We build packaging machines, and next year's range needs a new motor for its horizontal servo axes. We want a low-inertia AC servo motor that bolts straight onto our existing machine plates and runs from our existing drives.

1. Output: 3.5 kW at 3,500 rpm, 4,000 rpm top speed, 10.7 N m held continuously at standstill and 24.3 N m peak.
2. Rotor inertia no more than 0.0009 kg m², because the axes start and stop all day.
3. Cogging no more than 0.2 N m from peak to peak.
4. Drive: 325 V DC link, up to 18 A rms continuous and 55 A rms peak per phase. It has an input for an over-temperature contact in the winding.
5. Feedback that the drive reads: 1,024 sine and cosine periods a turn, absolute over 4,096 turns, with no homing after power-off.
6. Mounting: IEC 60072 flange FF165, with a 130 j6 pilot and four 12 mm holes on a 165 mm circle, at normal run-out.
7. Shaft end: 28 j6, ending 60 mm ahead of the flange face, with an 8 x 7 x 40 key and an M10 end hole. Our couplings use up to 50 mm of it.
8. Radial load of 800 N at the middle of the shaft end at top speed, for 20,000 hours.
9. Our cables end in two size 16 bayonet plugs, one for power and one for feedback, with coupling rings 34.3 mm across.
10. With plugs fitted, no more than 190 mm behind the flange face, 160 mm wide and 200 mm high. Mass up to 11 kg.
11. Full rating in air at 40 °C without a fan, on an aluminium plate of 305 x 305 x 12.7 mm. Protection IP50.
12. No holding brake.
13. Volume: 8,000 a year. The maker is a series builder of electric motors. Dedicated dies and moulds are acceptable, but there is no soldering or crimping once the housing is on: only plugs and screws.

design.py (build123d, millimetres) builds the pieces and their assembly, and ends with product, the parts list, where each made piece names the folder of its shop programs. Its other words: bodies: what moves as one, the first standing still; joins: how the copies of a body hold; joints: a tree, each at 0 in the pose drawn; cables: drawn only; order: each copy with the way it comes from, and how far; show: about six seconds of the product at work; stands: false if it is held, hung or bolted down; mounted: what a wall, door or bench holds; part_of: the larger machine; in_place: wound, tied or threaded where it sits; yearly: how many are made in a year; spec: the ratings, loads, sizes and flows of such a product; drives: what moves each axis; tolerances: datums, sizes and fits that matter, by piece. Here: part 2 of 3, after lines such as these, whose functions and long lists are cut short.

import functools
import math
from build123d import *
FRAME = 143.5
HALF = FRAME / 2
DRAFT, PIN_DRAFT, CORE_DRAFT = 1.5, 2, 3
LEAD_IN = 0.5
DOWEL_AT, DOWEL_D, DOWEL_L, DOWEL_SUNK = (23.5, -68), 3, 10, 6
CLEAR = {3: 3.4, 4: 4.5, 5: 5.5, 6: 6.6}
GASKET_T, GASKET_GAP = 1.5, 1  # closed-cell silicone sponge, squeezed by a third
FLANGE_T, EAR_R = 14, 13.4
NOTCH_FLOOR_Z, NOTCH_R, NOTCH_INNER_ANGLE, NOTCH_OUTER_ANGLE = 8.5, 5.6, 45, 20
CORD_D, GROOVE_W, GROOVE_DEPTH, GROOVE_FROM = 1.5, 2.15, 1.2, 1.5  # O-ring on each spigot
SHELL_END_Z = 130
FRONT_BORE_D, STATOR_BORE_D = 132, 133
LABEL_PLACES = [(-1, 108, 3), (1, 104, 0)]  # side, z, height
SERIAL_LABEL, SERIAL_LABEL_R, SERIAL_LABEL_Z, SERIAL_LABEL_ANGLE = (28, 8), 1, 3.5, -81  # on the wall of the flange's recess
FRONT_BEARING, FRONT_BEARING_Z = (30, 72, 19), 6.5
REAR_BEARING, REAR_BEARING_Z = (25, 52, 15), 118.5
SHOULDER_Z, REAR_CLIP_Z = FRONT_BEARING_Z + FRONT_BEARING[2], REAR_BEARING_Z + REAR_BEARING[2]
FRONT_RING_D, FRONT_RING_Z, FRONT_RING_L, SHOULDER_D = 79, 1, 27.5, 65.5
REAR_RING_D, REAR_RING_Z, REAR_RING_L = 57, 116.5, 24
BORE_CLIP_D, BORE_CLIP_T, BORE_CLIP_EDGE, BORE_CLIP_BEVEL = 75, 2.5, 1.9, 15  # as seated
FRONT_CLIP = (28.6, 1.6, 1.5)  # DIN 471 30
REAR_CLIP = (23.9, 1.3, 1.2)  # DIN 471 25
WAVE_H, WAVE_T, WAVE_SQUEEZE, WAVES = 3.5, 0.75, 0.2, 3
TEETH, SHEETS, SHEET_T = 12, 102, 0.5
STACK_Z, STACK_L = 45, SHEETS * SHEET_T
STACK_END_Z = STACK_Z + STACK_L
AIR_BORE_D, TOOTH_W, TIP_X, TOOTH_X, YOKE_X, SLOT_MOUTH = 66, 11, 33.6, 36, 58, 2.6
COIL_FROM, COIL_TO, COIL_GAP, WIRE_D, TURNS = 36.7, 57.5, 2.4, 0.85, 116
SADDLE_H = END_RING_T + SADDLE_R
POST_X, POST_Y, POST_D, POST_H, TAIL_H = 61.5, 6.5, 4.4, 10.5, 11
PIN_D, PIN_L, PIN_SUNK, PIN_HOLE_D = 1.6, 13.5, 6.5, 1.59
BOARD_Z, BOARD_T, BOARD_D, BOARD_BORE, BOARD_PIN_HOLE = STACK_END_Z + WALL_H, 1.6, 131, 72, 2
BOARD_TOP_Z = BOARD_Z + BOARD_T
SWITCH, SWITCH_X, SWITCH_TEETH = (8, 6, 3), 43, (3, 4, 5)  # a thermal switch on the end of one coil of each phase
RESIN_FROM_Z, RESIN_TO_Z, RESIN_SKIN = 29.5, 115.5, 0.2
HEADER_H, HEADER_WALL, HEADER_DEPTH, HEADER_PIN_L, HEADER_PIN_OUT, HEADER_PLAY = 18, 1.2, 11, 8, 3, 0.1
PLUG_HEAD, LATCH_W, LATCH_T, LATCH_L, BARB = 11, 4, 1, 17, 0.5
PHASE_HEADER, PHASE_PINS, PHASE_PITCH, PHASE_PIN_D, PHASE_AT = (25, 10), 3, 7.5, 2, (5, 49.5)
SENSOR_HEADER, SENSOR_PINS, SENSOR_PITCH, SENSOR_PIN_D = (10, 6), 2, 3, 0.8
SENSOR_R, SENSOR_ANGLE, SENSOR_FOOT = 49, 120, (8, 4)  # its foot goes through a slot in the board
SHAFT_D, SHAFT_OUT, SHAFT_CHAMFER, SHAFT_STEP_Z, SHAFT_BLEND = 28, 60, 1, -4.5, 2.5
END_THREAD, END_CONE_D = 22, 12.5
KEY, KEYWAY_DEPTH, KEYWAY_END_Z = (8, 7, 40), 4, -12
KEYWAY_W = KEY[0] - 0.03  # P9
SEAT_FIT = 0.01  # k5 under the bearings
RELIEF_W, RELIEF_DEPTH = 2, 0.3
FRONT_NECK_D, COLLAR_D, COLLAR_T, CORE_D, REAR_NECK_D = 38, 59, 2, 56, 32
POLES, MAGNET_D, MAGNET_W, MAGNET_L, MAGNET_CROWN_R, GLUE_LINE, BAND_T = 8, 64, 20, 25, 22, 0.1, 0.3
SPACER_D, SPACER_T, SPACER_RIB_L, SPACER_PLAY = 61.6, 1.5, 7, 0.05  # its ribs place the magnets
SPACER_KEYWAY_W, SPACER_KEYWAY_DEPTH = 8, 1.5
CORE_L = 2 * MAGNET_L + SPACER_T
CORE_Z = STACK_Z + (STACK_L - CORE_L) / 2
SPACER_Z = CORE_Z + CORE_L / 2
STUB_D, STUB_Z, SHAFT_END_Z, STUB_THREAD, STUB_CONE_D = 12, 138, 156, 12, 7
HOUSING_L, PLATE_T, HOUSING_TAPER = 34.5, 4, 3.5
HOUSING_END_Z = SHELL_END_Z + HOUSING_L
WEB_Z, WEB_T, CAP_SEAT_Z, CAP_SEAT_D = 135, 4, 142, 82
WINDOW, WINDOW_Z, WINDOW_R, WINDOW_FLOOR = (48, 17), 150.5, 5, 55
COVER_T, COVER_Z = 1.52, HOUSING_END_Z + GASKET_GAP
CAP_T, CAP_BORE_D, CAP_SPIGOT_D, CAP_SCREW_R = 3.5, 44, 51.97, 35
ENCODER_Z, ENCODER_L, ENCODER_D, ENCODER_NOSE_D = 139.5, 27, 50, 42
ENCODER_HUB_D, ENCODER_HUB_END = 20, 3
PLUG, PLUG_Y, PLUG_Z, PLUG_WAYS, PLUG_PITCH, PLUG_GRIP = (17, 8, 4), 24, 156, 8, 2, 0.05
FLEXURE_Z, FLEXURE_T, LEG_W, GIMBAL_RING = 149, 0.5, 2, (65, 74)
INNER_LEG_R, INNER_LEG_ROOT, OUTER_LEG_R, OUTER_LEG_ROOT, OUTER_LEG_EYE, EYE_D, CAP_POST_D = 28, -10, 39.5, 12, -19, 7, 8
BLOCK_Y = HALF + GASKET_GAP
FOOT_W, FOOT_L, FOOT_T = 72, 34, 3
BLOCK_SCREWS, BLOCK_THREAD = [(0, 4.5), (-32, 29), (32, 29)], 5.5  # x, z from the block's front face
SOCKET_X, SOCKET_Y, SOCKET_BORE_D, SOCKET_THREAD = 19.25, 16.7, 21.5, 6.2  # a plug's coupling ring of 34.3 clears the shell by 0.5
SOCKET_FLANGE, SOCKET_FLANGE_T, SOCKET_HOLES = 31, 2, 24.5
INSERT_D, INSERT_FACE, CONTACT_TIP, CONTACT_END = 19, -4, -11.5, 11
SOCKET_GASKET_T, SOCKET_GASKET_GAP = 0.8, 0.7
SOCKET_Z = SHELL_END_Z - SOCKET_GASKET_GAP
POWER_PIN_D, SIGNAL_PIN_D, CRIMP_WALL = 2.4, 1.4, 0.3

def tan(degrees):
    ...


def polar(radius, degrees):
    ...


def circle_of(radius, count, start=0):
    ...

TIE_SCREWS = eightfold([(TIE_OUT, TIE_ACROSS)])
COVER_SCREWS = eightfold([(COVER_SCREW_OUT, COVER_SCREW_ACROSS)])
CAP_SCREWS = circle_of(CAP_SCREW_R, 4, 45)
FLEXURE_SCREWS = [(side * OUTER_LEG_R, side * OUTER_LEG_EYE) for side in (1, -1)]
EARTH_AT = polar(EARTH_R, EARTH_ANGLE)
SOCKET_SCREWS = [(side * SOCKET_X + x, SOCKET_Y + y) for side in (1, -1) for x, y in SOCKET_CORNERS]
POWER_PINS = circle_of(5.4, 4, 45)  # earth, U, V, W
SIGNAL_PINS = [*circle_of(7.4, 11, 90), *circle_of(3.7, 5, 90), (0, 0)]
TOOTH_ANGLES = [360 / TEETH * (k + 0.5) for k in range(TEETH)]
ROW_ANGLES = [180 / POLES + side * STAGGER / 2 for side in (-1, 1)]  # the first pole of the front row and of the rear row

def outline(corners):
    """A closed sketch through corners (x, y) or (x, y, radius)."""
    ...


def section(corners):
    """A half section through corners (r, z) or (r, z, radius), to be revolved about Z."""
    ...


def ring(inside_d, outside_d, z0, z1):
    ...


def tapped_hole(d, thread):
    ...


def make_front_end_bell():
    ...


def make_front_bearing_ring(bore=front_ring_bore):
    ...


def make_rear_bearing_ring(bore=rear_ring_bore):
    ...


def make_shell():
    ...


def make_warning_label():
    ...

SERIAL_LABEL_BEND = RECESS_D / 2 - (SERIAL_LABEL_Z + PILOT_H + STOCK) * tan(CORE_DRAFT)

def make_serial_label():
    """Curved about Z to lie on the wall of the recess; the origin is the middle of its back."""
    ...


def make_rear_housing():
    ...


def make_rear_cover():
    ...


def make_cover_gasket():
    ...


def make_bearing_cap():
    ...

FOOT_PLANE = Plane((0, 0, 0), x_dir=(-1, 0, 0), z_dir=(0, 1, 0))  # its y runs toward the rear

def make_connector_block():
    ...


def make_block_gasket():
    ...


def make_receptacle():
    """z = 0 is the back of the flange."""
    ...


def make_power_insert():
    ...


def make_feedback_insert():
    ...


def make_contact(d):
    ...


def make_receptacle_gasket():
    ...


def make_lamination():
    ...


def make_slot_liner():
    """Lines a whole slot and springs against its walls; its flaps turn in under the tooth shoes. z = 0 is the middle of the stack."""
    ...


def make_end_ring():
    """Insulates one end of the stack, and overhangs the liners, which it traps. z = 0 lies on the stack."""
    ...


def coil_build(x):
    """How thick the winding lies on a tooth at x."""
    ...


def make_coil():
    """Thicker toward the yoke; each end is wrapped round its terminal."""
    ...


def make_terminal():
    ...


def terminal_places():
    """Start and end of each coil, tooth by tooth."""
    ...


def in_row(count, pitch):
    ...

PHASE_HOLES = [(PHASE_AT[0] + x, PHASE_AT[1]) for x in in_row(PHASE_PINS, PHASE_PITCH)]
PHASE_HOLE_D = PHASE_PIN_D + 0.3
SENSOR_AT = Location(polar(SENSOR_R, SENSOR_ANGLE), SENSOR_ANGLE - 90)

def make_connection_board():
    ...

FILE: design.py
@functools.cache
def make_thermal_switch():
    with BuildPart() as switch:
        with BuildSketch():
            SlotOverall(*SWITCH[:2])
        extrude(amount=SWITCH[2])
    return switch.part


HEADER_FLOOR = HEADER_H - HEADER_DEPTH
CATCH_Z = HEADER_H - 5  # under the barb


def header_mouth(width, depth, play):
    """Two cut corners key the plug."""
    x, y = width / 2 - HEADER_WALL - play, depth / 2 - HEADER_WALL - play
    return outline([(x, y), (-x, y), (-x, 1 - y), (1 - x, -y), (x - 1, -y), (x, 1 - y)])


def make_header(size, pins, pitch, pin_d, foot=None):
    """z = 0 stands on the board; the barb for the plug's latch is on +Y."""
    with BuildPart() as header:
        with BuildSketch():
            RectangleRounded(*size, 0.8)
        extrude(amount=HEADER_H)
        if foot:
            with BuildSketch():
                SlotOverall(*foot)
            extrude(amount=-BOARD_T)
        wall = size[1] / 2
        extrude(Plane.YZ * outline([(wall, CATCH_Z), (wall + BARB, CATCH_Z), (wall, CATCH_Z + 2)]), LATCH_W / 2, both=True)
        extrude(Plane.XY.offset(HEADER_FLOOR) * header_mouth(*size, 0), HEADER_DEPTH, dir=(0, 0, 1), mode=Mode.SUBTRACT)
        with Locations(*[(x, 0) for x in in_row(pins, pitch)]):
            Hole(pin_d / 2)
    return header.part


def make_header_pin(d, out):
    """out: how far it stands below its header's seat."""
    with BuildPart() as pin:
        with Locations((0, 0, -out)):
            Cylinder(d / 2, out + HEADER_FLOOR + HEADER_PIN_L, align=(Align.CENTER, Align.CENTER, Align.MIN))
        chamfer(pin.edges().filter_by(GeomType.CIRCLE), 0.2)
    return pin.part


def make_header_plug(size, pins, pitch, pin_d):
    wall, top = size[1] / 2, HEADER_H + PLUG_HEAD
    arm, tip = wall + BARB + HEADER_PLAY, top - LATCH_L - 1.5
    with BuildPart() as plug:
        extrude(Plane.XY.offset(HEADER_FLOOR) * header_mouth(*size, HEADER_PLAY), HEADER_DEPTH + 1, dir=(0, 0, 1))
        with BuildSketch(Plane.XY.offset(HEADER_H + HEADER_PLAY)):
            RectangleRounded(*size, 0.8)
        extrude(amount=PLUG_HEAD - HEADER_PLAY)
        hook = CATCH_Z - HEADER_PLAY
        extrude(Plane.YZ * outline([(wall, top), (wall, top - 2), (arm, top - 2), (arm, hook), (wall + HEADER_PLAY / 2, hook), (arm, tip),
                                    (arm + LATCH_T, tip), (arm + LATCH_T, top)]), LATCH_W / 2, both=True)
        with Locations(*[(x, 0, HEADER_FLOOR) for x in in_row(pins, pitch)]):
            Hole(pin_d / 2, HEADER_PIN_L + 1)
    return plug.part


PHASE_WAYS, SENSOR_WAYS = (PHASE_HEADER, PHASE_PINS, PHASE_PITCH, PHASE_PIN_D), (SENSOR_HEADER, SENSOR_PINS, SENSOR_PITCH, SENSOR_PIN_D)

# Places in the motor's own frame
TOOTH = [Location((0, 0, STACK_Z + STACK_L / 2), (0, 0, angle)) for angle in TOOTH_ANGLES]
END_RING_PLACES = [Pos(0, 0, STACK_END_Z), Pos(0, 0, STACK_Z) * Rot(180, 0, 0)]
LINER_PLACES = [tooth * Rot(0, 0, -TOOTH_ANGLES[0]) for tooth in TOOTH]
PIN_PLACES = [Pos(x, y, STACK_END_Z + POST_H - PIN_SUNK) for x, y in terminal_places()]
SWITCH_PLACES = [TOOTH[k] * Pos(SWITCH_X, 0, STACK_L / 2 + SADDLE_H + coil_build(SWITCH_X)) * Rot(0, -180 / TEETH, 0) * Rot(0, 0, 90) for k in SWITCH_TEETH]
PHASE_PLACE, SENSOR_PLACE = Pos(*PHASE_AT, BOARD_TOP_Z), Pos(0, 0, BOARD_TOP_Z) * SENSOR_AT
PHASE_PIN_PLACES = [PHASE_PLACE * Pos(x, 0) for x in in_row(PHASE_PINS, PHASE_PITCH)]
SENSOR_PIN_PLACES = [SENSOR_PLACE * Pos(x, 0) for x in in_row(SENSOR_PINS, SENSOR_PITCH)]


def make_potting():
    """Resin, poured under vacuum round a core in the bore; it buries the winding, the board and all their joints."""
    bore = AIR_BORE_D / 2 + RESIN_SKIN
    with BuildPart() as resin:
        revolve(section([(bore, RESIN_FROM_Z), (FRONT_BORE_D / 2, RESIN_FROM_Z), (FRONT_BORE_D / 2, STACK_Z),
                         (STATOR_BORE_D / 2, STACK_Z), (STATOR_BORE_D / 2, RESIN_TO_Z), (bore, RESIN_TO_Z)]), Axis.Z)
        revolve(ring(0, FRAME, STACK_Z, STACK_END_Z), Axis.Z, mode=Mode.SUBTRACT)
        start = AIR_BORE_D / 2 + 1
        with BuildSketch(Plane.XY.offset(STACK_Z)):
            with PolarLocations((start + YOKE_X) / 2, TEETH):
                Rectangle(YOKE_X - start, COIL_GAP - 0.02)
        extrude(amount=STACK_L)
        for places, piece in ((END_RING_PLACES, make_end_ring()), (LINER_PLACES, make_slot_liner()), (TOOTH, make_coil()), (SWITCH_PLACES, make_thermal_switch()),
                              ([Pos(0, 0, BOARD_Z)], make_connection_board()), ([PHASE_PLACE], make_header(*PHASE_WAYS)),
                              ([SENSOR_PLACE], make_header(*SENSOR_WAYS, SENSOR_FOOT)), (PHASE_PIN_PLACES, make_header_pin(PHASE_PIN_D, HEADER_PIN_OUT)),
                              (SENSOR_PIN_PLACES, make_header_pin(SENSOR_PIN_D, HEADER_PIN_OUT))):
            with Locations(*places):
                add(piece, mode=Mode.SUBTRACT)
        with Locations(*PIN_PLACES):
            Cylinder(PIN_D / 2, PIN_L, align=(Align.CENTER, Align.CENTER, Align.MIN), mode=Mode.SUBTRACT)
        # solder fills the board's holes
        with Locations(*[(x, y, BOARD_Z + BOARD_T / 2) for x, y in [*terminal_places(), *PHASE_HOLES]]):
            Cylinder(PHASE_HOLE_D / 2, BOARD_T, mode=Mode.SUBTRACT)
    return resin.part


# ------------------------------------------------------------------ rotor
FRONT_SEAT_R, REAR_SEAT_R = (FRONT_BEARING[0] + SEAT_FIT) / 2, (REAR_BEARING[0] + SEAT_FIT) / 2
# grooves: root diameter, front flank, width
FRONT_GROOVES = [(FRONT_CLIP[0], FRONT_BEARING_Z - FRONT_CLIP[1], FRONT_CLIP[1]), (FRONT_BEARING[0] - 2 * RELIEF_DEPTH, SHOULDER_Z - RELIEF_W, RELIEF_W)]
REAR_GROOVES = [(REAR_CLIP[0], REAR_CLIP_Z, REAR_CLIP[1]), (REAR_BEARING[0] - 2 * RELIEF_DEPTH, REAR_BEARING_Z, RELIEF_W),
                (STUB_D - 2 * RELIEF_DEPTH, STUB_Z, RELIEF_W)]


def shaft_front(stock=0.0):
    """From the output end to the collar; stock lies on the ground diameters."""
    end, seat = SHAFT_D / 2 + stock, FRONT_SEAT_R + stock
    return [(SHAFT_D / 2 - SHAFT_CHAMFER, -SHAFT_OUT), (end, SHAFT_CHAMFER + stock - SHAFT_OUT), (end, SHAFT_STEP_Z - SHAFT_BLEND), (seat, SHAFT_STEP_Z), (seat, SHOULDER_Z),
            (FRONT_NECK_D / 2, SHOULDER_Z), (FRONT_NECK_D / 2, CORE_Z - COLLAR_T, 2), (COLLAR_D / 2, CORE_Z - COLLAR_T)]


def shaft_rear(stock=0.0):
    """From the encoder's stub to the collar."""
    stub, seat, neck, core, core_end = STUB_D / 2 + stock, REAR_SEAT_R + stock, REAR_NECK_D / 2, CORE_D / 2, CORE_Z + CORE_L
    return [(STUB_D / 2 - LEAD_IN, SHAFT_END_Z), (stub, SHAFT_END_Z - LEAD_IN - stock), (stub, STUB_Z), (REAR_SEAT_R - LEAD_IN, STUB_Z), (seat, STUB_Z - LEAD_IN - stock),
            (seat, REAR_BEARING_Z), (neck, REAR_BEARING_Z), (neck, core_end, 2), (core - LEAD_IN, core_end), (core, core_end - LEAD_IN),
            (core, CORE_Z), (COLLAR_D / 2, CORE_Z)]


def make_shaft():
    with BuildPart() as shaft:
        revolve(section([(0, -SHAFT_OUT), *shaft_front(), *reversed(shaft_rear()), (0, SHAFT_END_Z)]), Axis.Z)
        for root_d, z, width in FRONT_GROOVES + REAR_GROOVES:
            revolve(ring(root_d, COLLAR_D, z, z + width), Axis.Z, mode=Mode.SUBTRACT)
        # tapped centre holes
        for place, d, thread, cone_d in ((Location((0, 0, -SHAFT_OUT), (180, 0, 0)), 10, END_THREAD, END_CONE_D), (Pos(0, 0, SHAFT_END_Z), 5, STUB_THREAD, STUB_CONE_D)):
            with Locations(place):
                add(tapped_hole(d, thread), mode=Mode.SUBTRACT)
                Cone(0, cone_d / 2, cone_d / 2 / tan(30), align=(Align.CENTER, Align.CENTER, Align.MAX), mode=Mode.SUBTRACT)
        # keyways, on the underside, for the output key and the magnet spacer; each is open at one end
        with BuildSketch(Plane.XZ.offset(SHAFT_D / 2 - KEYWAY_DEPTH)):
            with Locations((0, -SHAFT_OUT)):
                SlotOverall(2 * (SHAFT_OUT + KEYWAY_END_Z), KEYWAY_W, rotation=90)
        extrude(amount=KEY[1], mode=Mode.SUBTRACT)
        with BuildSketch(Plane.XZ.offset(CORE_D / 2 - SPACER_KEYWAY_DEPTH)):
            with Locations((0, CORE_Z + CORE_L)):
                SlotOverall(CORE_L + SPACER_T + SPACER_KEYWAY_W, SPACER_KEYWAY_W, rotation=90)
        extrude(amount=SPACER_KEYWAY_DEPTH, mode=Mode.SUBTRACT)
    return shaft.part


def make_key(width, height, length):
    with BuildPart() as key:
        with BuildSketch(Plane.XZ):
            SlotOverall(length, width, rotation=90)
        extrude(amount=height)
        chamfer(key.edges().group_by(Axis.Y)[0], 0.3)
    return key.part


def make_magnet():
    """One pole of sintered NdFeB, toward +X: hollow to lie on the core, and crowned more tightly than the bore"""
    with BuildPart() as magnet:
        with BuildSketch():
            with Locations((MAGNET_D / 2 - MAGNET_CROWN_R, 0)):
                Circle(MAGNET_CROWN_R)
            Rectangle(MAGNET_D, MAGNET_W, align=(Align.MIN, Align.CENTER), mode=Mode.INTERSECT)
            Circle(CORE_D / 2 + GLUE_LINE, mode=Mode.SUBTRACT)
        extrude(amount=MAGNET_L)
    return magnet.part


def make_magnet_spacer():
    """Lies between the two rows, keyed to the core, and is the same either way round. z = 0 is its middle"""
    with BuildPart() as spacer:
        with BuildSketch():
            Circle(SPACER_D / 2)
            Circle(CORE_D / 2 + SPACER_PLAY, mode=Mode.SUBTRACT)
            with Locations((0, SPACER_KEYWAY_DEPTH - 0.2 - CORE_D / 2)):
                Rectangle(SPACER_KEYWAY_W - 2 * SPACER_PLAY, SPACER_KEYWAY_DEPTH + 1, align=(Align.CENTER, Align.MAX))
        extrude(amount=SPACER_T / 2, both=True)
        # a rib in each gap between two magnets
        for way, first in zip((-1, 1), ROW_ANGLES):
            with BuildSketch(Plane.XY.offset(way * SPACER_T / 2)):
                Circle(SPACER_D / 2)
                Circle(CORE_D / 2 + SPACER_PLAY, mode=Mode.SUBTRACT)
                with PolarLocations(CORE_D / 2, POLES, first):
                    Rectangle(MAGNET_W / 2, MAGNET_W + 2 * SPACER_PLAY, mode=Mode.SUBTRACT)
            extrude(amount=way * SPACER_RIB_L, taper=0.5)
    return spacer.part


def make_rotor_band():
    """Tape, wound tight over the crowns of one row"""
    flat = (MAGNET_D / 2 - MAGNET_CROWN_R) * math.cos(math.pi / POLES) + MAGNET_CROWN_R
    with BuildPart() as band:
        with BuildSketch():
            for lift, mode in ((BAND_T, Mode.ADD), (0, Mode.SUBTRACT)):
                add(outline([(x, y, MAGNET_CROWN_R + lift) for x, y in circle_of((flat + lift) / math.cos(math.pi / POLES), POLES)]), mode=mode)
        extrude(amount=MAGNET_L)
    return band.part


ROW_PLACES = [Location((0, 0, z), (0, 0, first)) for z, first in zip((CORE_Z, SPACER_Z + SPACER_T / 2), ROW_ANGLES)]
POLE_ANGLES = [360 / POLES * k for k in range(POLES)]


def make_tube(inside_d, outside_d, length):
    with BuildPart() as tube:
        revolve(ring(inside_d, outside_d, 0, length), Axis.Z)
    return tube.part


# ------------------------------------------------------------------ bearings and their clips
def race_d(bearing):
    """Where the inner ring ends."""
    bore, outside, _ = bearing
    return bore + 0.32 * (outside - bore)


def ball_row(bearing, play):
    bore, outside, width = bearing
    with BuildPart() as row:
        with Locations((0, 0, width / 2)):
            Torus((bore + outside) / 4, 0.15 * (outside - bore) + play / 2)
    return row.part


BEARING_SEAL_D, BEARING_SEAL_T, BEARING_PLAY = 64, 1, 0.1


def make_inner_ring(bearing, corner):
    bore, _, width = bearing
    with BuildPart() as inner:
        revolve(ring(bore, race_d(bearing), 0, width), Axis.Z)
        chamfer(inner.edges().filter_by(GeomType.CIRCLE).group_by(SortBy.RADIUS)[0], corner)
        add(ball_row(bearing, 0))
    return inner.part


def make_outer_ring(bearing, corner, seal_d, sunk):
    _, outside, width = bearing
    with BuildPart() as outer:
        revolve(ring(race_d(bearing) + BEARING_PLAY, outside, 0, width), Axis.Z)
        chamfer(outer.edges().filter_by(GeomType.CIRCLE).group_by(SortBy.RADIUS)[-1], corner)
        add(ball_row(bearing, BEARING_PLAY), mode=Mode.SUBTRACT)
        for z in (0, width - sunk):
            revolve(ring(0, seal_d, z, z + sunk), Axis.Z, mode=Mode.SUBTRACT)
    return outer.part


def make_shaft_clip(groove_d, thickness, width):
    """DIN 471"""
    r = groove_d / 2
    with BuildPart() as clip:
        with BuildSketch():
            with Locations((0, -width / 4)):
                Circle(r + 0.75 * width)
            with Locations((2.9, r + 2), (-2.9, r + 2)):
                Circle(2.4)
                Circle(1, mode=Mode.SUBTRACT)
            Circle(r, mode=Mode.SUBTRACT)
            with Locations((0, r)):
                Rectangle(1.6, 3 * width, mode=Mode.SUBTRACT)
        extrude(amount=thickness)
    return clip.part


def make_retaining_ring():
    """The outline of DIN 472; its bevel faces away from the bearing."""
    r, width, drop = BORE_CLIP_D / 2, 6, BORE_CLIP_T - BORE_CLIP_EDGE
    with BuildPart() as clip:
        with BuildSketch():
            Circle(r)
            with Locations((0, width / 4)):
                Circle(r - 0.75 * width, mode=Mode.SUBTRACT)
            with Locations(polar(r - 4.5, 74), polar(r - 4.5, 106)):
                Circle(4)
                Circle(1.5, mode=Mode.SUBTRACT)
            with Locations((0, r)):
                Rectangle(12, 3 * width, mode=Mode.SUBTRACT)
        extrude(amount=BORE_CLIP_T)
        revolve(section([(r - drop / tan(BORE_CLIP_BEVEL), 0), (r, 0), (r, drop)]), Axis.Z, mode=Mode.SUBTRACT)
    return clip.part


def make_wave_spring():
    rise, steps = (WAVE_H + WAVE_SQUEEZE - WAVE_T) / 2, 8
    inside, outside = CAP_BORE_D / 2 + 0.5, REAR_BEARING[1] / 2 - 0.5
    with BuildPart() as wave:
        for k in range(steps + 1):
            with BuildSketch(Plane.XZ.rotated((0, 0, 360 / WAVES * k / steps))):
                with Locations(((inside + outside) / 2, WAVE_H / 2 + rise * math.sin(2 * math.pi * k / steps))):
                    Rectangle(outside - inside, WAVE_T)
        loft()
    with BuildPart() as spring:
        with PolarLocations(0, WAVES):
            add(wave.part)
    return spring.part


def make_o_ring(bore_d):
    with BuildPart() as o_ring:
        Torus((bore_d + CORD_D) / 2, CORD_D / 2)
    return o_ring.part


# ------------------------------------------------------------------ encoder; z = 0 is its front end
ENCODER_STEP = FLEXURE_Z + FLEXURE_T - ENCODER_Z
ENCODER_HUB_L = SHAFT_END_Z + ENCODER_HUB_END - ENCODER_Z


def make_encoder():
    bore, nose = (ENCODER_HUB_D + BEARING_PLAY) / 2, ENCODER_NOSE_D / 2
    with BuildPart() as encoder:
        revolve(section([(bore, 0), (nose, 0, 1), (nose, ENCODER_STEP), (ENCODER_D / 2, ENCODER_STEP), (ENCODER_D / 2, ENCODER_L, 1.5), (6, ENCODER_L),
                         (6, ENCODER_HUB_L + BEARING_PLAY), (bore, ENCODER_HUB_L + BEARING_PLAY)]), Axis.Z)
        # socket for the plug
        with Locations((0, PLUG_Y, PLUG_Z - ENCODER_Z)):
            Box(PLUG[0] + 2, PLUG[1], PLUG[2] + 4)
            add(make_encoder_plug(PLUG[0] - PLUG_GRIP), mode=Mode.SUBTRACT)
    return encoder.part


def make_encoder_plug(width=PLUG[0]):
    with BuildPart() as plug:
        Box(width, *PLUG[1:], align=(Align.CENTER, Align.MIN, Align.CENTER))
        with Locations((PLUG[0] / 4, 0, PLUG[2] / 2)):  # key
            Box(2, PLUG[1], 2, align=(Align.CENTER, Align.MIN, Align.CENTER))
    return plug.part


def make_encoder_hub():
    stub, bore = SHAFT_END_Z - ENCODER_Z, STUB_D / 2 + 0.01
    with BuildPart() as hub:
        revolve(section([(bore + LEAD_IN, 0), (ENCODER_HUB_D / 2, 0), (ENCODER_HUB_D / 2, ENCODER_HUB_L), (CLEAR[5] / 2, ENCODER_HUB_L),
                         (CLEAR[5] / 2, stub), (bore, stub), (bore, LEAD_IN)]), Axis.Z)
    return hub.part


def make_encoder_flexure():
    inside, outside = (d / 2 for d in GIMBAL_RING)
    a, b, half = INNER_LEG_R, OUTER_LEG_R, LEG_W / 2
    # each leg with the gusset at its root
    inner_leg = outline([(INNER_LEG_ROOT - 2, a + half), (INNER_LEG_ROOT - 9, a - 13), (INNER_LEG_ROOT, a - 8), (INNER_LEG_ROOT, a - half, 0.8),
                         (inside - 12, a - half), (inside - 12, a + half)])
    outer_leg = outline([(b + half, OUTER_LEG_EYE), (b + half, OUTER_LEG_ROOT + 3), (outside - 15, a + half), (outside - 4, OUTER_LEG_ROOT),
                         (b - half, OUTER_LEG_ROOT, 0.8), (b - half, OUTER_LEG_EYE)])
    with BuildPart() as flexure:
        with BuildSketch():
            Circle(outside)
            Circle(inside, mode=Mode.SUBTRACT)
            Circle(ENCODER_D / 2)
            with PolarLocations(0, 2):
                add([inner_leg, outer_leg])
            Circle(ENCODER_NOSE_D / 2, mode=Mode.SUBTRACT)
            with Locations(*FLEXURE_SCREWS):
                Circle(EYE_D / 2)
                Circle(CLEAR[3] / 2, mode=Mode.SUBTRACT)
        extrude(amount=FLEXURE_T)
    return flexure.part


EARTH_WASHER = (4.3, 9, 0.5)  # DIN 137, pressed flat
LUG_T, LUG_REACH, LUG_BARREL_D, LUG_BARREL_L = 0.8, 7, 4, 6


def make_earth_lug():
    """DIN 46234 4-2.5"""
    with BuildPart() as lug:
        with BuildSketch():
            Circle(4)
            Rectangle(LUG_REACH + LUG_BARREL_L, 3, align=(Align.MIN, Align.CENTER))
            Circle(2.15, mode=Mode.SUBTRACT)
        extrude(amount=LUG_T)
        with BuildSketch(Plane.YZ.offset(LUG_REACH)):
            with Locations((0, LUG_BARREL_D / 2 + 0.1)):
                Circle(LUG_BARREL_D / 2)
        extrude(amount=LUG_BARREL_L)
    return lug.part


# ------------------------------------------------------------------ screws and dowels
def shank(d, length):
    tip = 0.12 * d
    return [(0, -length), (d / 2 - tip, -length), (d / 2, tip - length), (d / 2, 0)]


def make_cap_screw(d, length):
    """ISO 4762"""
    head_d, key = {4: (7, 3), 5: (8.5, 4), 6: (10, 5)}[d]
    with BuildPart() as screw:
        revolve(section([*shank(d, length), (head_d / 2, 0), (head_d / 2, 0.9 * d), (0.45 * head_d, d), (0, d)]), Axis.Z)
        with BuildSketch(Plane.XY.offset(d)):
            RegularPolygon(key / 2, 6, major_radius=False)
        extrude(amount=-0.55 * d, mode=Mode.SUBTRACT)
    return screw.part


def make_button_screw(d, length):
    """ISO 7380"""
    head_r, head_h, key = 0.95 * d, 0.55 * d, {3: 2, 4: 2.5}[d]
    with BuildPart() as screw:
        with BuildSketch(Plane.XZ):
            with BuildLine():
                Polyline((0.4 * d, head_h), (0, head_h), *shank(d, length), (head_r, 0), (head_r, 0.15 * head_h))
                RadiusArc((0.4 * d, head_h), (head_r, 0.15 * head_h), d)
            make_face()
        revolve(axis=Axis.Z)
        with BuildSketch(Plane.XY.offset(head_h)):
            RegularPolygon(key / 2, 6, major_radius=False)
        extrude(amount=-0.6 * head_h, mode=Mode.SUBTRACT)
    return screw.part


def make_dowel():
    """ISO 2338"""
    with BuildPart() as dowel:
        Cylinder(DOWEL_D / 2, DOWEL_L, align=(Align.CENTER, Align.CENTER, Align.MIN))
        chamfer(dowel.edges().filter_by(GeomType.CIRCLE), 0.3)
    return dowel.part


# ------------------------------------------------------------------ the motor on the floor, its shaft toward -x
MOTOR = Location(Plane((0, 0, HALF), x_dir=(0, 1, 0), z_dir=(1, 0, 0)))
FORWARD = Rot(180, 0, 0)  # for screws whose heads face the shaft end
UPRIGHT = Rot(-90, 0, 0)  # for screws whose heads face up
SOCKET_AT = [(side * SOCKET_X, BLOCK_Y + SOCKET_Y) for side in (1, -1)]  # power, feedback
LUG_ANGLE = 130
FRONT_O_RING, REAR_O_RING = 129, 130


def at(z, x=0, y=0):
    return MOTOR * Pos(x, y, z)


if __name__ == "__main__":
    lamination, end_ring, liner, coil, terminal = make_lamination(), make_end_ring(), make_slot_liner(), make_coil(), make_terminal()
    front_screw, cover_screw, small_screw = make_cap_screw(6, 16), make_button_screw(4, 10), make_button_screw(3, 8)
    rear_screw, dowel, magnet, label = make_cap_screw(5, 12), make_dowel(), make_magnet(), make_warning_label()
    bearing_seal = make_tube(race_d(FRONT_BEARING) + BEARING_PLAY, BEARING_SEAL_D, BEARING_SEAL_T)
    band, phase_pin, sensor_pin = make_rotor_band(), make_header_pin(PHASE_PIN_D, HEADER_PIN_OUT), make_header_pin(SENSOR_PIN_D, HEADER_PIN_OUT)
    receptacle_gasket, power_pin, signal_pin = make_receptacle_gasket(), make_contact(POWER_PIN_D), make_contact(SIGNAL_PIN_D)
    power, feedback = (at(SOCKET_Z, x, y) for x, y in SOCKET_AT)
    squeezed = (GASKET_T - GASKET_GAP) / 2
    assembly = Compound(children=[
        at(0) * make_front_end_bell(),  # Front end bell-1
        at(FRONT_RING_Z) * make_front_bearing_ring(),  # Front bearing ring-1
        at(FLANGE_T) * make_shell(),  # Shell-1
        at(SHELL_END_Z) * make_rear_housing(),  # Rear housing-1
        at(REAR_RING_Z) * make_rear_bearing_ring(),  # Rear bearing ring-1
        at(HOUSING_END_Z - squeezed) * make_cover_gasket(),  # Cover gasket-1
        at(COVER_Z) * make_rear_cover(),  # Rear cover-1
        at(FLANGE_T + GROOVE_FROM + GROOVE_W / 2) * make_o_ring(FRONT_O_RING),  # Front O-ring-1
        at(SHELL_END_Z - GROOVE_FROM - GROOVE_W / 2) * make_o_ring(REAR_O_RING),  # Rear O-ring-1
        *[at(z, *DOWEL_AT) * dowel for z in (FLANGE_T + DOWEL_SUNK - DOWEL_L, SHELL_END_Z - DOWEL_SUNK)],  # Dowel
        *[at(NOTCH_FLOOR_Z, x, y) * FORWARD * front_screw for x, y in TIE_SCREWS],  # Front screw, thread lock
        *[at(SHELL_END_Z + PLATE_T, x, y) * rear_screw for x, y in TIE_SCREWS],  # Rear screw, thread lock
        *[at(COVER_Z + COVER_T, x, y) * cover_screw for x, y in COVER_SCREWS],  # Cover screw, thread lock
        *[at(z, side * HALF, up) * Rot(0, side * 90, 0) * label for side, z, up in LABEL_PLACES],  # Warning label
        at(SERIAL_LABEL_Z) * Rot(0, 0, SERIAL_LABEL_ANGLE) * Pos(SERIAL_LABEL_BEND, 0) * Rot(0, -CORE_DRAFT, 0) * make_serial_label(),  # Serial label-1
        *[at(STACK_Z + k * SHEET_T) * lamination for k in range(SHEETS)],  # Stator lamination
        *[MOTOR * place * liner for place in LINER_PLACES],  # Slot liner
        *[MOTOR * place * end_ring for place in END_RING_PLACES],  # End ring
        *[MOTOR * place * coil for place in TOOTH],  # Stator coil
        *[MOTOR * place * terminal for place in PIN_PLACES],  # Terminal
        *[MOTOR * place * make_thermal_switch() for place in SWITCH_PLACES],  # Thermal switch
        at(0) * make_potting(),  # Stator potting-1
        at(BOARD_Z) * make_connection_board(),  # Connection board-1
        MOTOR * PHASE_PLACE * make_header(*PHASE_WAYS),  # Phase socket-1
        *[MOTOR * place * phase_pin for place in PHASE_PIN_PLACES],  # Phase pin
        MOTOR * PHASE_PLACE * make_header_plug(*PHASE_WAYS),  # Phase plug-1
        MOTOR * SENSOR_PLACE * make_header(*SENSOR_WAYS, SENSOR_FOOT),  # Sensor socket-1
        *[MOTOR * place * sensor_pin for place in SENSOR_PIN_PLACES],  # Sensor pin
        MOTOR * SENSOR_PLACE * make_header_plug(*SENSOR_WAYS),  # Sensor plug-1
        at(0) * make_shaft(),  # Shaft-1
        at(KEYWAY_END_Z - KEY[2] / 2, y=KEYWAY_DEPTH - SHAFT_D / 2) * make_key(*KEY),  # Output key-1
        at(SPACER_Z) * make_magnet_spacer(),  # Magnet spacer-1
        *[MOTOR * row * Rot(0, 0, angle) * magnet for row in ROW_PLACES for angle in POLE_ANGLES],  # Rotor magnet
        *[MOTOR * row * band for row in ROW_PLACES],  # Rotor band
        at(FRONT_BEARING_Z) * make_inner_ring(FRONT_BEARING, 1),  # Front bearing inner-1
        at(FRONT_BEARING_Z) * make_outer_ring(FRONT_BEARING, 0.6, BEARING_SEAL_D, BEARING_SEAL_T + 0.5),  # Front bearing outer-1
        *[at(z) * bearing_seal for z in (FRONT_BEARING_Z + 0.5, SHOULDER_Z - BEARING_SEAL_T - 0.5)],  # Front bearing seal
        at(FRONT_BEARING_Z - FRONT_CLIP[2]) * make_shaft_clip(FRONT_CLIP[0], FRONT_CLIP[2], 3.5),  # Front circlip-1
        at(FRONT_BEARING_Z - BORE_CLIP_T) * make_retaining_ring(),  # Retaining ring-1
        at(REAR_BEARING_Z) * make_inner_ring(REAR_BEARING, 0.3),  # Rear bearing inner-1
        at(REAR_BEARING_Z) * make_outer_ring(REAR_BEARING, 0.3, CAP_BORE_D, 0.3),  # Rear bearing outer-1
        at(REAR_CLIP_Z) * make_shaft_clip(REAR_CLIP[0], REAR_CLIP[2], 3),  # Rear circlip-1
        at(REAR_CLIP_Z) * make_wave_spring(),  # Wave spring-1
        at(CAP_SEAT_Z) * make_bearing_cap(),  # Bearing cap-1
        *[at(CAP_SEAT_Z + CAP_T, x, y) * cover_screw for x, y in CAP_SCREWS],  # Cap screw, thread lock
        at(ENCODER_Z) * make_encoder(),  # Encoder-1
        at(ENCODER_Z) * make_encoder_hub(),  # Encoder hub-1
        at(FLEXURE_Z) * make_encoder_flexure(),  # Encoder flexure-1
        at(PLUG_Z, y=PLUG_Y) * make_encoder_plug(),  # Encoder plug-1
        at(SHAFT_END_Z + ENCODER_HUB_END) * rear_screw,  # Encoder screw, thread lock-1
        *[at(FLEXURE_Z + FLEXURE_T, x, y) * make_button_screw(3, 6) for x, y in FLEXURE_SCREWS],  # Flexure screw, thread lock
        at(CAP_SEAT_Z, *EARTH_AT) * Rot(0, 0, LUG_ANGLE) * make_earth_lug(),  # Earth lug-1
        at(CAP_SEAT_Z + LUG_T, *EARTH_AT) * make_tube(*EARTH_WASHER),  # Earth washer-1
        at(CAP_SEAT_Z + LUG_T + EARTH_WASHER[2], *EARTH_AT) * make_button_screw(4, 6),  # Earth screw-1
        at(SHELL_END_Z, y=HALF - squeezed) * FOOT_PLANE.location * make_block_gasket(),  # Block gasket-1
        at(SHELL_END_Z, y=BLOCK_Y) * make_connector_block(),  # Connector block-1

        *[at(SHELL_END_Z + z, x, BLOCK_Y + FOOT_T) * UPRIGHT * small_screw for x, z in BLOCK_SCREWS],  # Block screw, thread lock
        *[place * Pos(0, 0, (SOCKET_GASKET_GAP - SOCKET_GASKET_T) / 2) * receptacle_gasket for place in (power, feedback)],  # Receptacle gasket
        power * make_receptacle(),  # Power receptacle-1
        power * make_power_insert(),  # Power insert-1
        *[power * Pos(x, y) * power_pin for x, y in POWER_PINS],  # Power contact
        feedback * make_receptacle(),  # Feedback receptacle-1
        feedback * make_feedback_insert(),  # Feedback insert-1
        *[feedback * Pos(x, y) * signal_pin for x, y in SIGNAL_PINS],  # Feedback contact
        *[at(SOCKET_Z - SOCKET_FLANGE_T, x, BLOCK_Y + y) * FORWARD * small_screw for x, y in SOCKET_SCREWS],  # Receptacle screw, thread lock
    ])


def point(x, y, z):
    """A place in the motor's own frame, as the floor sees it."""
    return [z, x, y + HALF]


def lead(d, finish, *stations):
    """stations: (place, heading) in the motor's own frame."""
    return {"d": d, "finish": finish, "through": [["frame", point(*place), [way[2], way[0], way[1]]] for place, way in stations]}


def copies(piece, count):
    return [f"{piece}-{k + 1}" for k in range(count)]


def made(folder, material, finish, **more):
    return {"folder": folder, "material": material, "finish": finish, **more}


def bought(name, material, finish, **more):
    return {"bought": name, "material": material, "finish": finish, **more}


def put(names, way, travel):
    return {"put": [names] if isinstance(names, str) else names, "from": way, "travel": travel}


AFT, FORE, UP, DOWN = (0, 0, 1), (0, 0, -1), (0, 1, 0), (0, -1, 0)
FROM_REAR, FROM_FRONT, FROM_ABOVE, FROM_BELOW = [1, 0, 0], [-1, 0, 0], [0, 0, 1], [0, 0, -1]
BEND_Y, BEND_Z = HALF + 2, WINDOW_Z + 2  # where the leads turn, in the pad's window


def contact(socket, pin):
    (x, y), (dx, dy) = SOCKET_AT[socket], pin
    return (x + dx, y + dy, SOCKET_Z + CONTACT_END), FORE


def at_place(place, x=0, y=0, z=0):
    return tuple((place * Pos(x, y, z)).position)


def hairpin(pin_place, end, reach):
    """From a plug's back, up through the window and forward into a contact."""
    (x, y, z), ((to_x, to_y, _), _) = at_place(pin_place, z=HEADER_H + PLUG_HEAD), end
    return ((x, y, z), AFT), (((x + to_x) / 2, (y + to_y) / 2, z + reach), (to_x - x, to_y - y, 0)), end


def phase_lead(k, finish):
    return lead(3, finish, *hairpin(PHASE_PIN_PLACES[k], contact(0, POWER_PINS[k + 1]), 15 if k == 0 else 12))


def sensor_lead(k):
    return lead(1, "white plastic", *hairpin(SENSOR_PIN_PLACES[k], contact(1, SIGNAL_PINS[5 + k]), 9))


def switch_leads():
    """From one pin of the sensor socket through the three switches to the other, all in the resin."""
    def end(place, side):
        return at_place(place, side * SWITCH[0] / 2, 0, SWITCH[2] / 2)

    def round_the_shaft(k, side):
        return (*polar(side, TOOTH_ANGLES[SWITCH_TEETH[k]] + 90), 0)
    first, second, third = SWITCH_PLACES
    left, right = (at_place(place, z=-HEADER_PIN_OUT) for place in SENSOR_PIN_PLACES)
    over = BOARD_Z - 1.5
    ways = [((right, FORE), (end(first, 1), round_the_shaft(0, -1))),
            ((end(first, -1), round_the_shaft(0, -1)), ((*polar(BOARD_BORE / 2 + 1, SENSOR_ANGLE - 20), over), round_the_shaft(0, 1)), (end(second, -1), round_the_shaft(1, 1))),
            ((end(second, 1), round_the_shaft(1, 1)), (end(third, -1), round_the_shaft(2, 1))),
            ((end(third, 1), round_the_shaft(2, 1)), *[((*polar(SENSOR_R, TOOTH_ANGLES[SWITCH_TEETH[k]]), over), round_the_shaft(k, -1)) for k in (2, 1)], (left, AFT))]
    return [lead(1, "white plastic", *way) for way in ways]


def encoder_lead(k, finish):
    x = PLUG_PITCH * (k - (PLUG_WAYS - 1) / 2)
    end = contact(1, SIGNAL_PINS[(2, 1, 12, 11, 0, 15, 10, 9)[k]])
    return lead(1, finish, ((x, PLUG_Y + PLUG[1], PLUG_Z), UP), ((0.7 * x - 13, BEND_Y - 4, BEND_Z + 3), UP), ((0.7 * x - 15, end[0][1] - 9, BEND_Z - 1), (0, 1, -0.4)), end)


def earth_lead():
    (x, y, z), _ = contact(0, POWER_PINS[0])
    lug = [a + b for a, b in zip(EARTH_AT, polar(LUG_REACH + LUG_BARREL_L, LUG_ANGLE))]
    return lead(3, "green plastic", ((x, y, z), AFT), ((x - 2.5, BEND_Y + 2, BEND_Z + 4), DOWN), ((x - 2.5, WINDOW_FLOOR + 1, BEND_Z - 1), (0.2, -1, -0.6)),
                ((*lug, CAP_SEAT_Z + LUG_BARREL_D / 2), (*polar(-1, LUG_ANGLE), 0)))


LAMINATIONS, COILS = copies("Stator lamination", SHEETS), copies("Stator coil", TEETH)
END_RINGS, LINERS, TERMINALS = copies("End ring", 2), copies("Slot liner", TEETH), copies("Terminal", 2 * TEETH)
MAGNETS, BANDS, SWITCHES = copies("Rotor magnet", 2 * POLES), copies("Rotor band", 2), copies("Thermal switch", len(SWITCH_TEETH))
PHASE_SOCKET = "keyed board socket, 3 ways at 7.5 mm, 600 V 30 A, 150 C"
SENSOR_SOCKET = "keyed socket, 2 ways at 3 mm, 50 V 1 A, 150 C"
ENCODER = "absolute multi-turn optical encoder, 1024 sine and cosine periods, 4096 turns, 8 V 1 W, to 115 C"
FRONT_BALL_BEARING = "ball bearing 6306-2RZ C3, 30 x 72 x 19, non-contact FKM seals, grease for 150 C"
REAR_BALL_BEARING = "ball bearing 6205-2RZ C3, 25 x 52 x 15, non-contact FKM seals, grease for 150 C"
POWER_SOCKET = "bayonet receptacle size 16, 3 phases and earth, 500 V 25 A"
FEEDBACK_SOCKET = "bayonet receptacle size 16, 17 pins, 50 V 5 A"

product = {
    "name": "Low-inertia AC servo motor, 165 mm frame",
    "yearly": 8000,
    "pieces": {
        "Front end bell": made("front_end_bell", "aluminium A380", "aluminium"),
        "Front bearing ring": made("front_bearing_ring", "structural steel S355", "steel"),
        "Shell": made("shell", "aluminium 6063-T6", "black paint"),
        "Rear housing": made("rear_housing", "aluminium A380", "black paint"),
        "Rear bearing ring": made("rear_bearing_ring", "structural steel S355", "steel"),
        "Rear cover": made("rear_cover", "steel DC01", "black paint"),
        "Cover gasket": made("cover_gasket", "foam", "black rubber"),
        "Bearing cap": made("bearing_cap", "aluminium A380", "aluminium"),
        "Connector block": made("connector_block", "aluminium A380", "black paint"),
        "Block gasket": made("block_gasket", "foam", "black rubber"),
        "Warning label": made("warning_label", "PET", "white plastic"),
        "Serial label": made("serial_label", "PET", "white plastic"),
        "Stator lamination": made("stator_lamination", "electrical steel M400-50A", "steel"),
        "Slot liner": made("slot_liner", "PET", "white plastic"),  # the stock is aramid paper on both sides of a PET film (NMN, class 180)
        "End ring": made("end_ring", "PPS-GF40", "#d8cfa8 plastic"),
        "Magnet spacer": made("magnet_spacer", "PPS-GF40", "#d8cfa8 plastic"),
        "Terminal": made("terminal", "brass C260", "tin"),
        "Connection board": made("connection_board", "FR4", "green plastic"),
        "Shaft": made("shaft", "steel C45", "steel"),
        "Stator coil": bought(f"enamelled copper winding wire {WIRE_D}, class 180, {TURNS} turns", "copper", "copper", grams=92),
        "Stator potting": bought("filled epoxy potting resin, class 180", "epoxy resin", "#5a4632 plastic", grams=410),
        "Thermal switch": bought("thermal switch 150 C, normally closed, 50 V 1 A", "plastic", "white plastic", grams=1),
        "Phase socket": bought(PHASE_SOCKET, "PPS-GF40", "black plastic", grams=4),
        "Phase pin": bought(PHASE_SOCKET, "copper", "tin", grams=0.5),
        "Phase plug": bought("keyed plug with latch, 3 ways at 7.5 mm, 600 V 30 A, 150 C", "PA6-GF30 V0", "white plastic", grams=8),
        "Sensor socket": bought(SENSOR_SOCKET, "PPS-GF40", "black plastic", grams=1),
        "Sensor pin": bought(SENSOR_SOCKET, "phosphor bronze", "tin", grams=0.1),
        "Sensor plug": bought("keyed plug with latch, 2 ways at 3 mm, 50 V 1 A, 150 C", "PA6-GF30 V0", "white plastic", grams=1.5),
        "Rotor magnet": bought(f"sintered NdFeB arc magnet N40UH, {MAGNET_W} x {MAGNET_L} x 3.9, unmagnetised", "NdFeB magnet", "nickel", grams=14),
        "Rotor band": bought("glass-fibre banding tape with epoxy", "glass fibre", "#c9c08a plastic", grams=3),
        "Output key": bought("parallel key DIN 6885 A 8 x 7 x 40", "steel C45", "steel"),
        "Front bearing inner": bought(FRONT_BALL_BEARING, "bearing steel 100Cr6", "steel", grams=110),
        "Front bearing outer": bought(FRONT_BALL_BEARING, "bearing steel 100Cr6", "steel", grams=232),
        "Front bearing seal": bought(FRONT_BALL_BEARING, "rubber FKM", "black rubber", grams=4),
        "Rear bearing inner": bought(REAR_BALL_BEARING, "bearing steel 100Cr6", "steel", grams=42),
        "Rear bearing outer": bought(REAR_BALL_BEARING, "bearing steel 100Cr6", "steel", grams=86),
        "Front circlip": bought("circlip DIN 471 30 x 1.5", "spring steel", "blackened steel", flexible=True),
        "Rear circlip": bought("circlip DIN 471 25 x 1.2", "spring steel", "blackened steel", flexible=True),
        "Retaining ring": bought(f"bevelled circlip for a bore, {FRONT_BEARING[1]} x {BORE_CLIP_T}, {BORE_CLIP_BEVEL} degrees", "spring steel", "zinc steel", flexible=True),
        "Wave spring": bought("wave spring for a 52 bearing, 5.9 high free, 130 N at 3.8", "spring steel", "blackened steel", flexible=True),
        "Front O-ring": {"bought": f"ORING {FRONT_O_RING}x{CORD_D}", "material": "rubber FKM"},
        "Rear O-ring": {"bought": f"ORING {REAR_O_RING}x{CORD_D}", "material": "rubber FKM"},
        "Encoder": bought(ENCODER, "aluminium", "aluminium", grams=110),
        "Encoder hub": bought(ENCODER, "stainless steel 304", "steel", grams=33),
        "Encoder flexure": bought(ENCODER, "spring steel", "steel", grams=8),
        "Encoder plug": bought("keyed plug, 8 ways at 2 mm, 50 V 1 A, 125 C", "PA6-GF30 V0", "white plastic", grams=1),
        "Earth lug": bought("earth ring terminal DIN 46234 4-2.5", "copper", "tin"),
        "Power receptacle": bought(POWER_SOCKET, "zinc", "nickel", grams=22),
        "Power insert": bought(POWER_SOCKET, "PBT-GF30 V0", "black plastic", grams=6),
        "Power contact": bought(POWER_SOCKET, "brass C360", "gold", grams=1.2),
        "Feedback receptacle": bought(FEEDBACK_SOCKET, "zinc", "nickel", grams=22),
        "Feedback insert": bought(FEEDBACK_SOCKET, "PBT-GF30 V0", "black plastic", grams=5),
        "Feedback contact": bought(FEEDBACK_SOCKET, "brass C360", "gold", grams=0.5),
        "Receptacle gasket": bought("flange gasket for shell size 16", "rubber CR", "black rubber"),
        "Dowel": {"bought": f"ISO2338 {DOWEL_D}x{DOWEL_L}"},
        "Front screw, thread lock": {"bought": "ISO4762 M6x16", "finish": "blackened steel"},
        "Rear screw, thread lock": {"bought": "ISO4762 M5x12", "finish": "blackened steel"},
        "Cover screw, thread lock": {"bought": "ISO7380 M4x10", "finish": "blackened steel"},
        "Cap screw, thread lock": {"bought": "ISO7380 M4x10", "finish": "blackened steel"},
        "Encoder screw, thread lock": {"bought": "ISO4762 M5x12"},
        "Flexure screw, thread lock": {"bought": "ISO7380 M3x6"},
        "Earth washer": {"bought": "DIN137 M4"},
        "Earth screw": {"bought": "ISO7380 M4x6"},
        "Block screw, thread lock": {"bought": "ISO7380 M3x8", "finish": "blackened steel"},
        "Receptacle screw, thread lock": {"bought": "ISO7380 M3x8", "finish": "blackened steel"},
    },
    "bodies": {
        "frame": ["Front end bell-1"],
        "rotor": ["Shaft-1", "Output key-1", "Magnet spacer-1", *MAGNETS, *BANDS, "Front bearing inner-1", "Front circlip-1", "Rear bearing inner-1",
                  "Rear circlip-1", "Encoder hub-1", "Encoder screw, thread lock-1"],
    },
    "joins": [
        ["Front end bell-1", "Front bearing ring-1", "overmould"],
        ["Rear housing-1", "Rear bearing ring-1", "overmould"],
        *[[dowel, "Shell-1", "press"] for dowel in copies("Dowel", 2)],
        *[[label, "Shell-1", "glue"] for label in copies("Warning label", 2)],
        ["Serial label-1", "Front end bell-1", "glue"],
        *[[a, b, "glue"] for a, b in zip(LAMINATIONS, LAMINATIONS[1:])],  # bonding varnish
        *[[sheet, "Shell-1", "press"] for sheet in LAMINATIONS],  # the shell is shrunk on
        [END_RINGS[0], LAMINATIONS[-1], "press"],
        [END_RINGS[1], LAMINATIONS[0], "press"],
        *[[coil, piece, "tie"] for coil, liner in zip(COILS, LINERS) for piece in (liner, *END_RINGS)],
        *[[pin, END_RINGS[0], "press"] for pin in TERMINALS],
        *[[pin, COILS[k // 2], "solder"] for k, pin in enumerate(TERMINALS)],
        *[[pin, "Connection board-1", "solder"] for pin in (*TERMINALS, *copies("Phase pin", PHASE_PINS))],
        ["Sensor socket-1", "Connection board-1", "glue"],
        *[[switch, COILS[k], "glue"] for switch, k in zip(SWITCHES, SWITCH_TEETH)],
        *[["Stator potting-1", piece, "glue"] for piece in ("Shell-1", "Connection board-1", "Phase socket-1", "Sensor socket-1", *SWITCHES, *COILS)],
        ["Phase plug-1", "Phase socket-1", "snap"],
        ["Sensor plug-1", "Sensor socket-1", "snap"],
        *[[piece, "Shaft-1", "glue"] for piece in ("Magnet spacer-1", *MAGNETS)],  # toughened epoxy
        *[[BANDS[k // POLES], magnet, "glue"] for k, magnet in enumerate(MAGNETS)],
        ["Output key-1", "Shaft-1", "press"],
        ["Front bearing inner-1", "Shaft-1", "press"],
        ["Rear bearing inner-1", "Shaft-1", "press"],
        ["Front bearing outer-1", "Front bearing ring-1", "press"],
        ["Encoder plug-1", "Encoder-1", "press"],  # pushed in by hand and held by its contacts
    ],
    "joints": [{"name": "shaft", "type": "hinge", "on": "frame", "moves": "rotor", "at": point(0, 0, SHOULDER_Z), "axis": [1, 0, 0]}],
    "drives": [{"joint": "shaft", "by": ["Stator coil-1", "Rotor magnet-1"], "rated": 10.7, "peak": 24.3, "speed": 24000}],
    # Supplies, all from the drive in its cabinet, which has the fuses, and whose stop circuit slows the shaft and takes the torque away:
    #   three phases from a 325 V link, 16 A rms lasting and 46 A at peak: power contacts 2 to 4, leads of 2.5 mm2, phase plug and socket, connection board,
    #     coils in star, four in parallel to a phase, so 4 A in each terminal
    #   earth: power contact 1, a lead of 2.5 mm2, lug on the rear housing; the other outer pieces seat on bare metal
    #   8 V 0.1 A for the encoder, with its sine, cosine and data pairs: eight feedback contacts, keyed plug
    #   the drive's thermostat input: two feedback contacts, sensor plug and socket, three thermal switches in series
    "cables": [
        *[phase_lead(k, f"{colour} plastic") for k, colour in enumerate(("brown", "black", "blue"))],
        earth_lead(),
        *[sensor_lead(k) for k in range(SENSOR_PINS)],
        *switch_leads(),
        *[encoder_lead(k, f"{colour} plastic") for k, colour in enumerate(("red", "blue", "white", "brown", "orange", "black", "grey", "purple"))],
    ],
    "order": [
        {"put": ["Shell-1"]},
        {"group": "stator", "steps": [
            {"put": LAMINATIONS[:1]}, *[put(sheet, FROM_REAR, 5) for sheet in LAMINATIONS[1:]],
            put(END_RINGS[1], FROM_FRONT, 10), put(LINERS, FROM_REAR, 60), put(END_RINGS[0], FROM_REAR, 10), put(TERMINALS, FROM_REAR, 15),
            {"put": COILS, "in_place": "wound"}, put(SWITCHES, FROM_REAR, 15),
            {"group": "board", "steps": [
                {"put": ["Connection board-1"]}, put(["Phase socket-1", *copies("Phase pin", PHASE_PINS)], FROM_REAR, 10),
                put(["Sensor socket-1", *copies("Sensor pin", SENSOR_PINS)], FROM_REAR, 10)]},
            put("@board", FROM_REAR, 10)]},
        # soldered and tested on the bench, the stator goes into the hot shell, its phase socket opposite the dowel holes
        put("@stator", FROM_REAR, 115),
        {"put": ["Stator potting-1"], "in_place": "poured"},
        put("Dowel-1", FROM_FRONT, 10),
        put("Dowel-2", FROM_REAR, 10),
        {"group": "front bell", "steps": [{"put": ["Front bearing ring-1"]}, put("Front end bell-1", FROM_FRONT, 40), put("Front O-ring-1", FROM_REAR, 15)]},
        put("@front bell", FROM_FRONT, 25),
        put(copies("Front screw, thread lock", 8), FROM_FRONT, 30),
        {"group": "rear end", "steps": [{"put": ["Rear bearing ring-1"]}, put("Rear housing-1", FROM_REAR, 40), put("Rear O-ring-1", FROM_FRONT, 15)]},
        put("@rear end", FROM_REAR, 25),
        put(copies("Rear screw, thread lock", 8), FROM_REAR, 50),
        # the magnets are all alike; once banded they are magnetised on the shaft, which the fixture finds by its keyway, and the rotor is balanced
        {"group": "rotor", "steps": [
            {"put": ["Shaft-1"]}, put("Magnet spacer-1", FROM_REAR, 100),
            *[put(MAGNETS[row * POLES + k], [0, *polar(1, first + angle)], 10) for row, first in enumerate(ROW_ANGLES) for k, angle in enumerate(POLE_ANGLES)],
            {"put": BANDS, "in_place": "wound"},
            put(["Front bearing inner-1", "Front bearing outer-1", *copies("Front bearing seal", 2)], FROM_FRONT, 90), put("Front circlip-1", FROM_FRONT, 70),
            put(["Rear bearing inner-1", "Rear bearing outer-1"], FROM_REAR, 40), put("Rear circlip-1", FROM_REAR, 25)]},
        put("@rotor", FROM_FRONT, 170),
        put("Retaining ring-1", FROM_FRONT, 70),
        put("Wave spring-1", FROM_REAR, 35),
        put("Bearing cap-1", FROM_REAR, 30),
        put(copies("Cap screw, thread lock", 4), FROM_REAR, 30),
        put(["Encoder-1", "Encoder hub-1", "Encoder flexure-1"], FROM_REAR, 30),
        put(["Encoder screw, thread lock-1", *copies("Flexure screw, thread lock", 2)], FROM_REAR, 30),
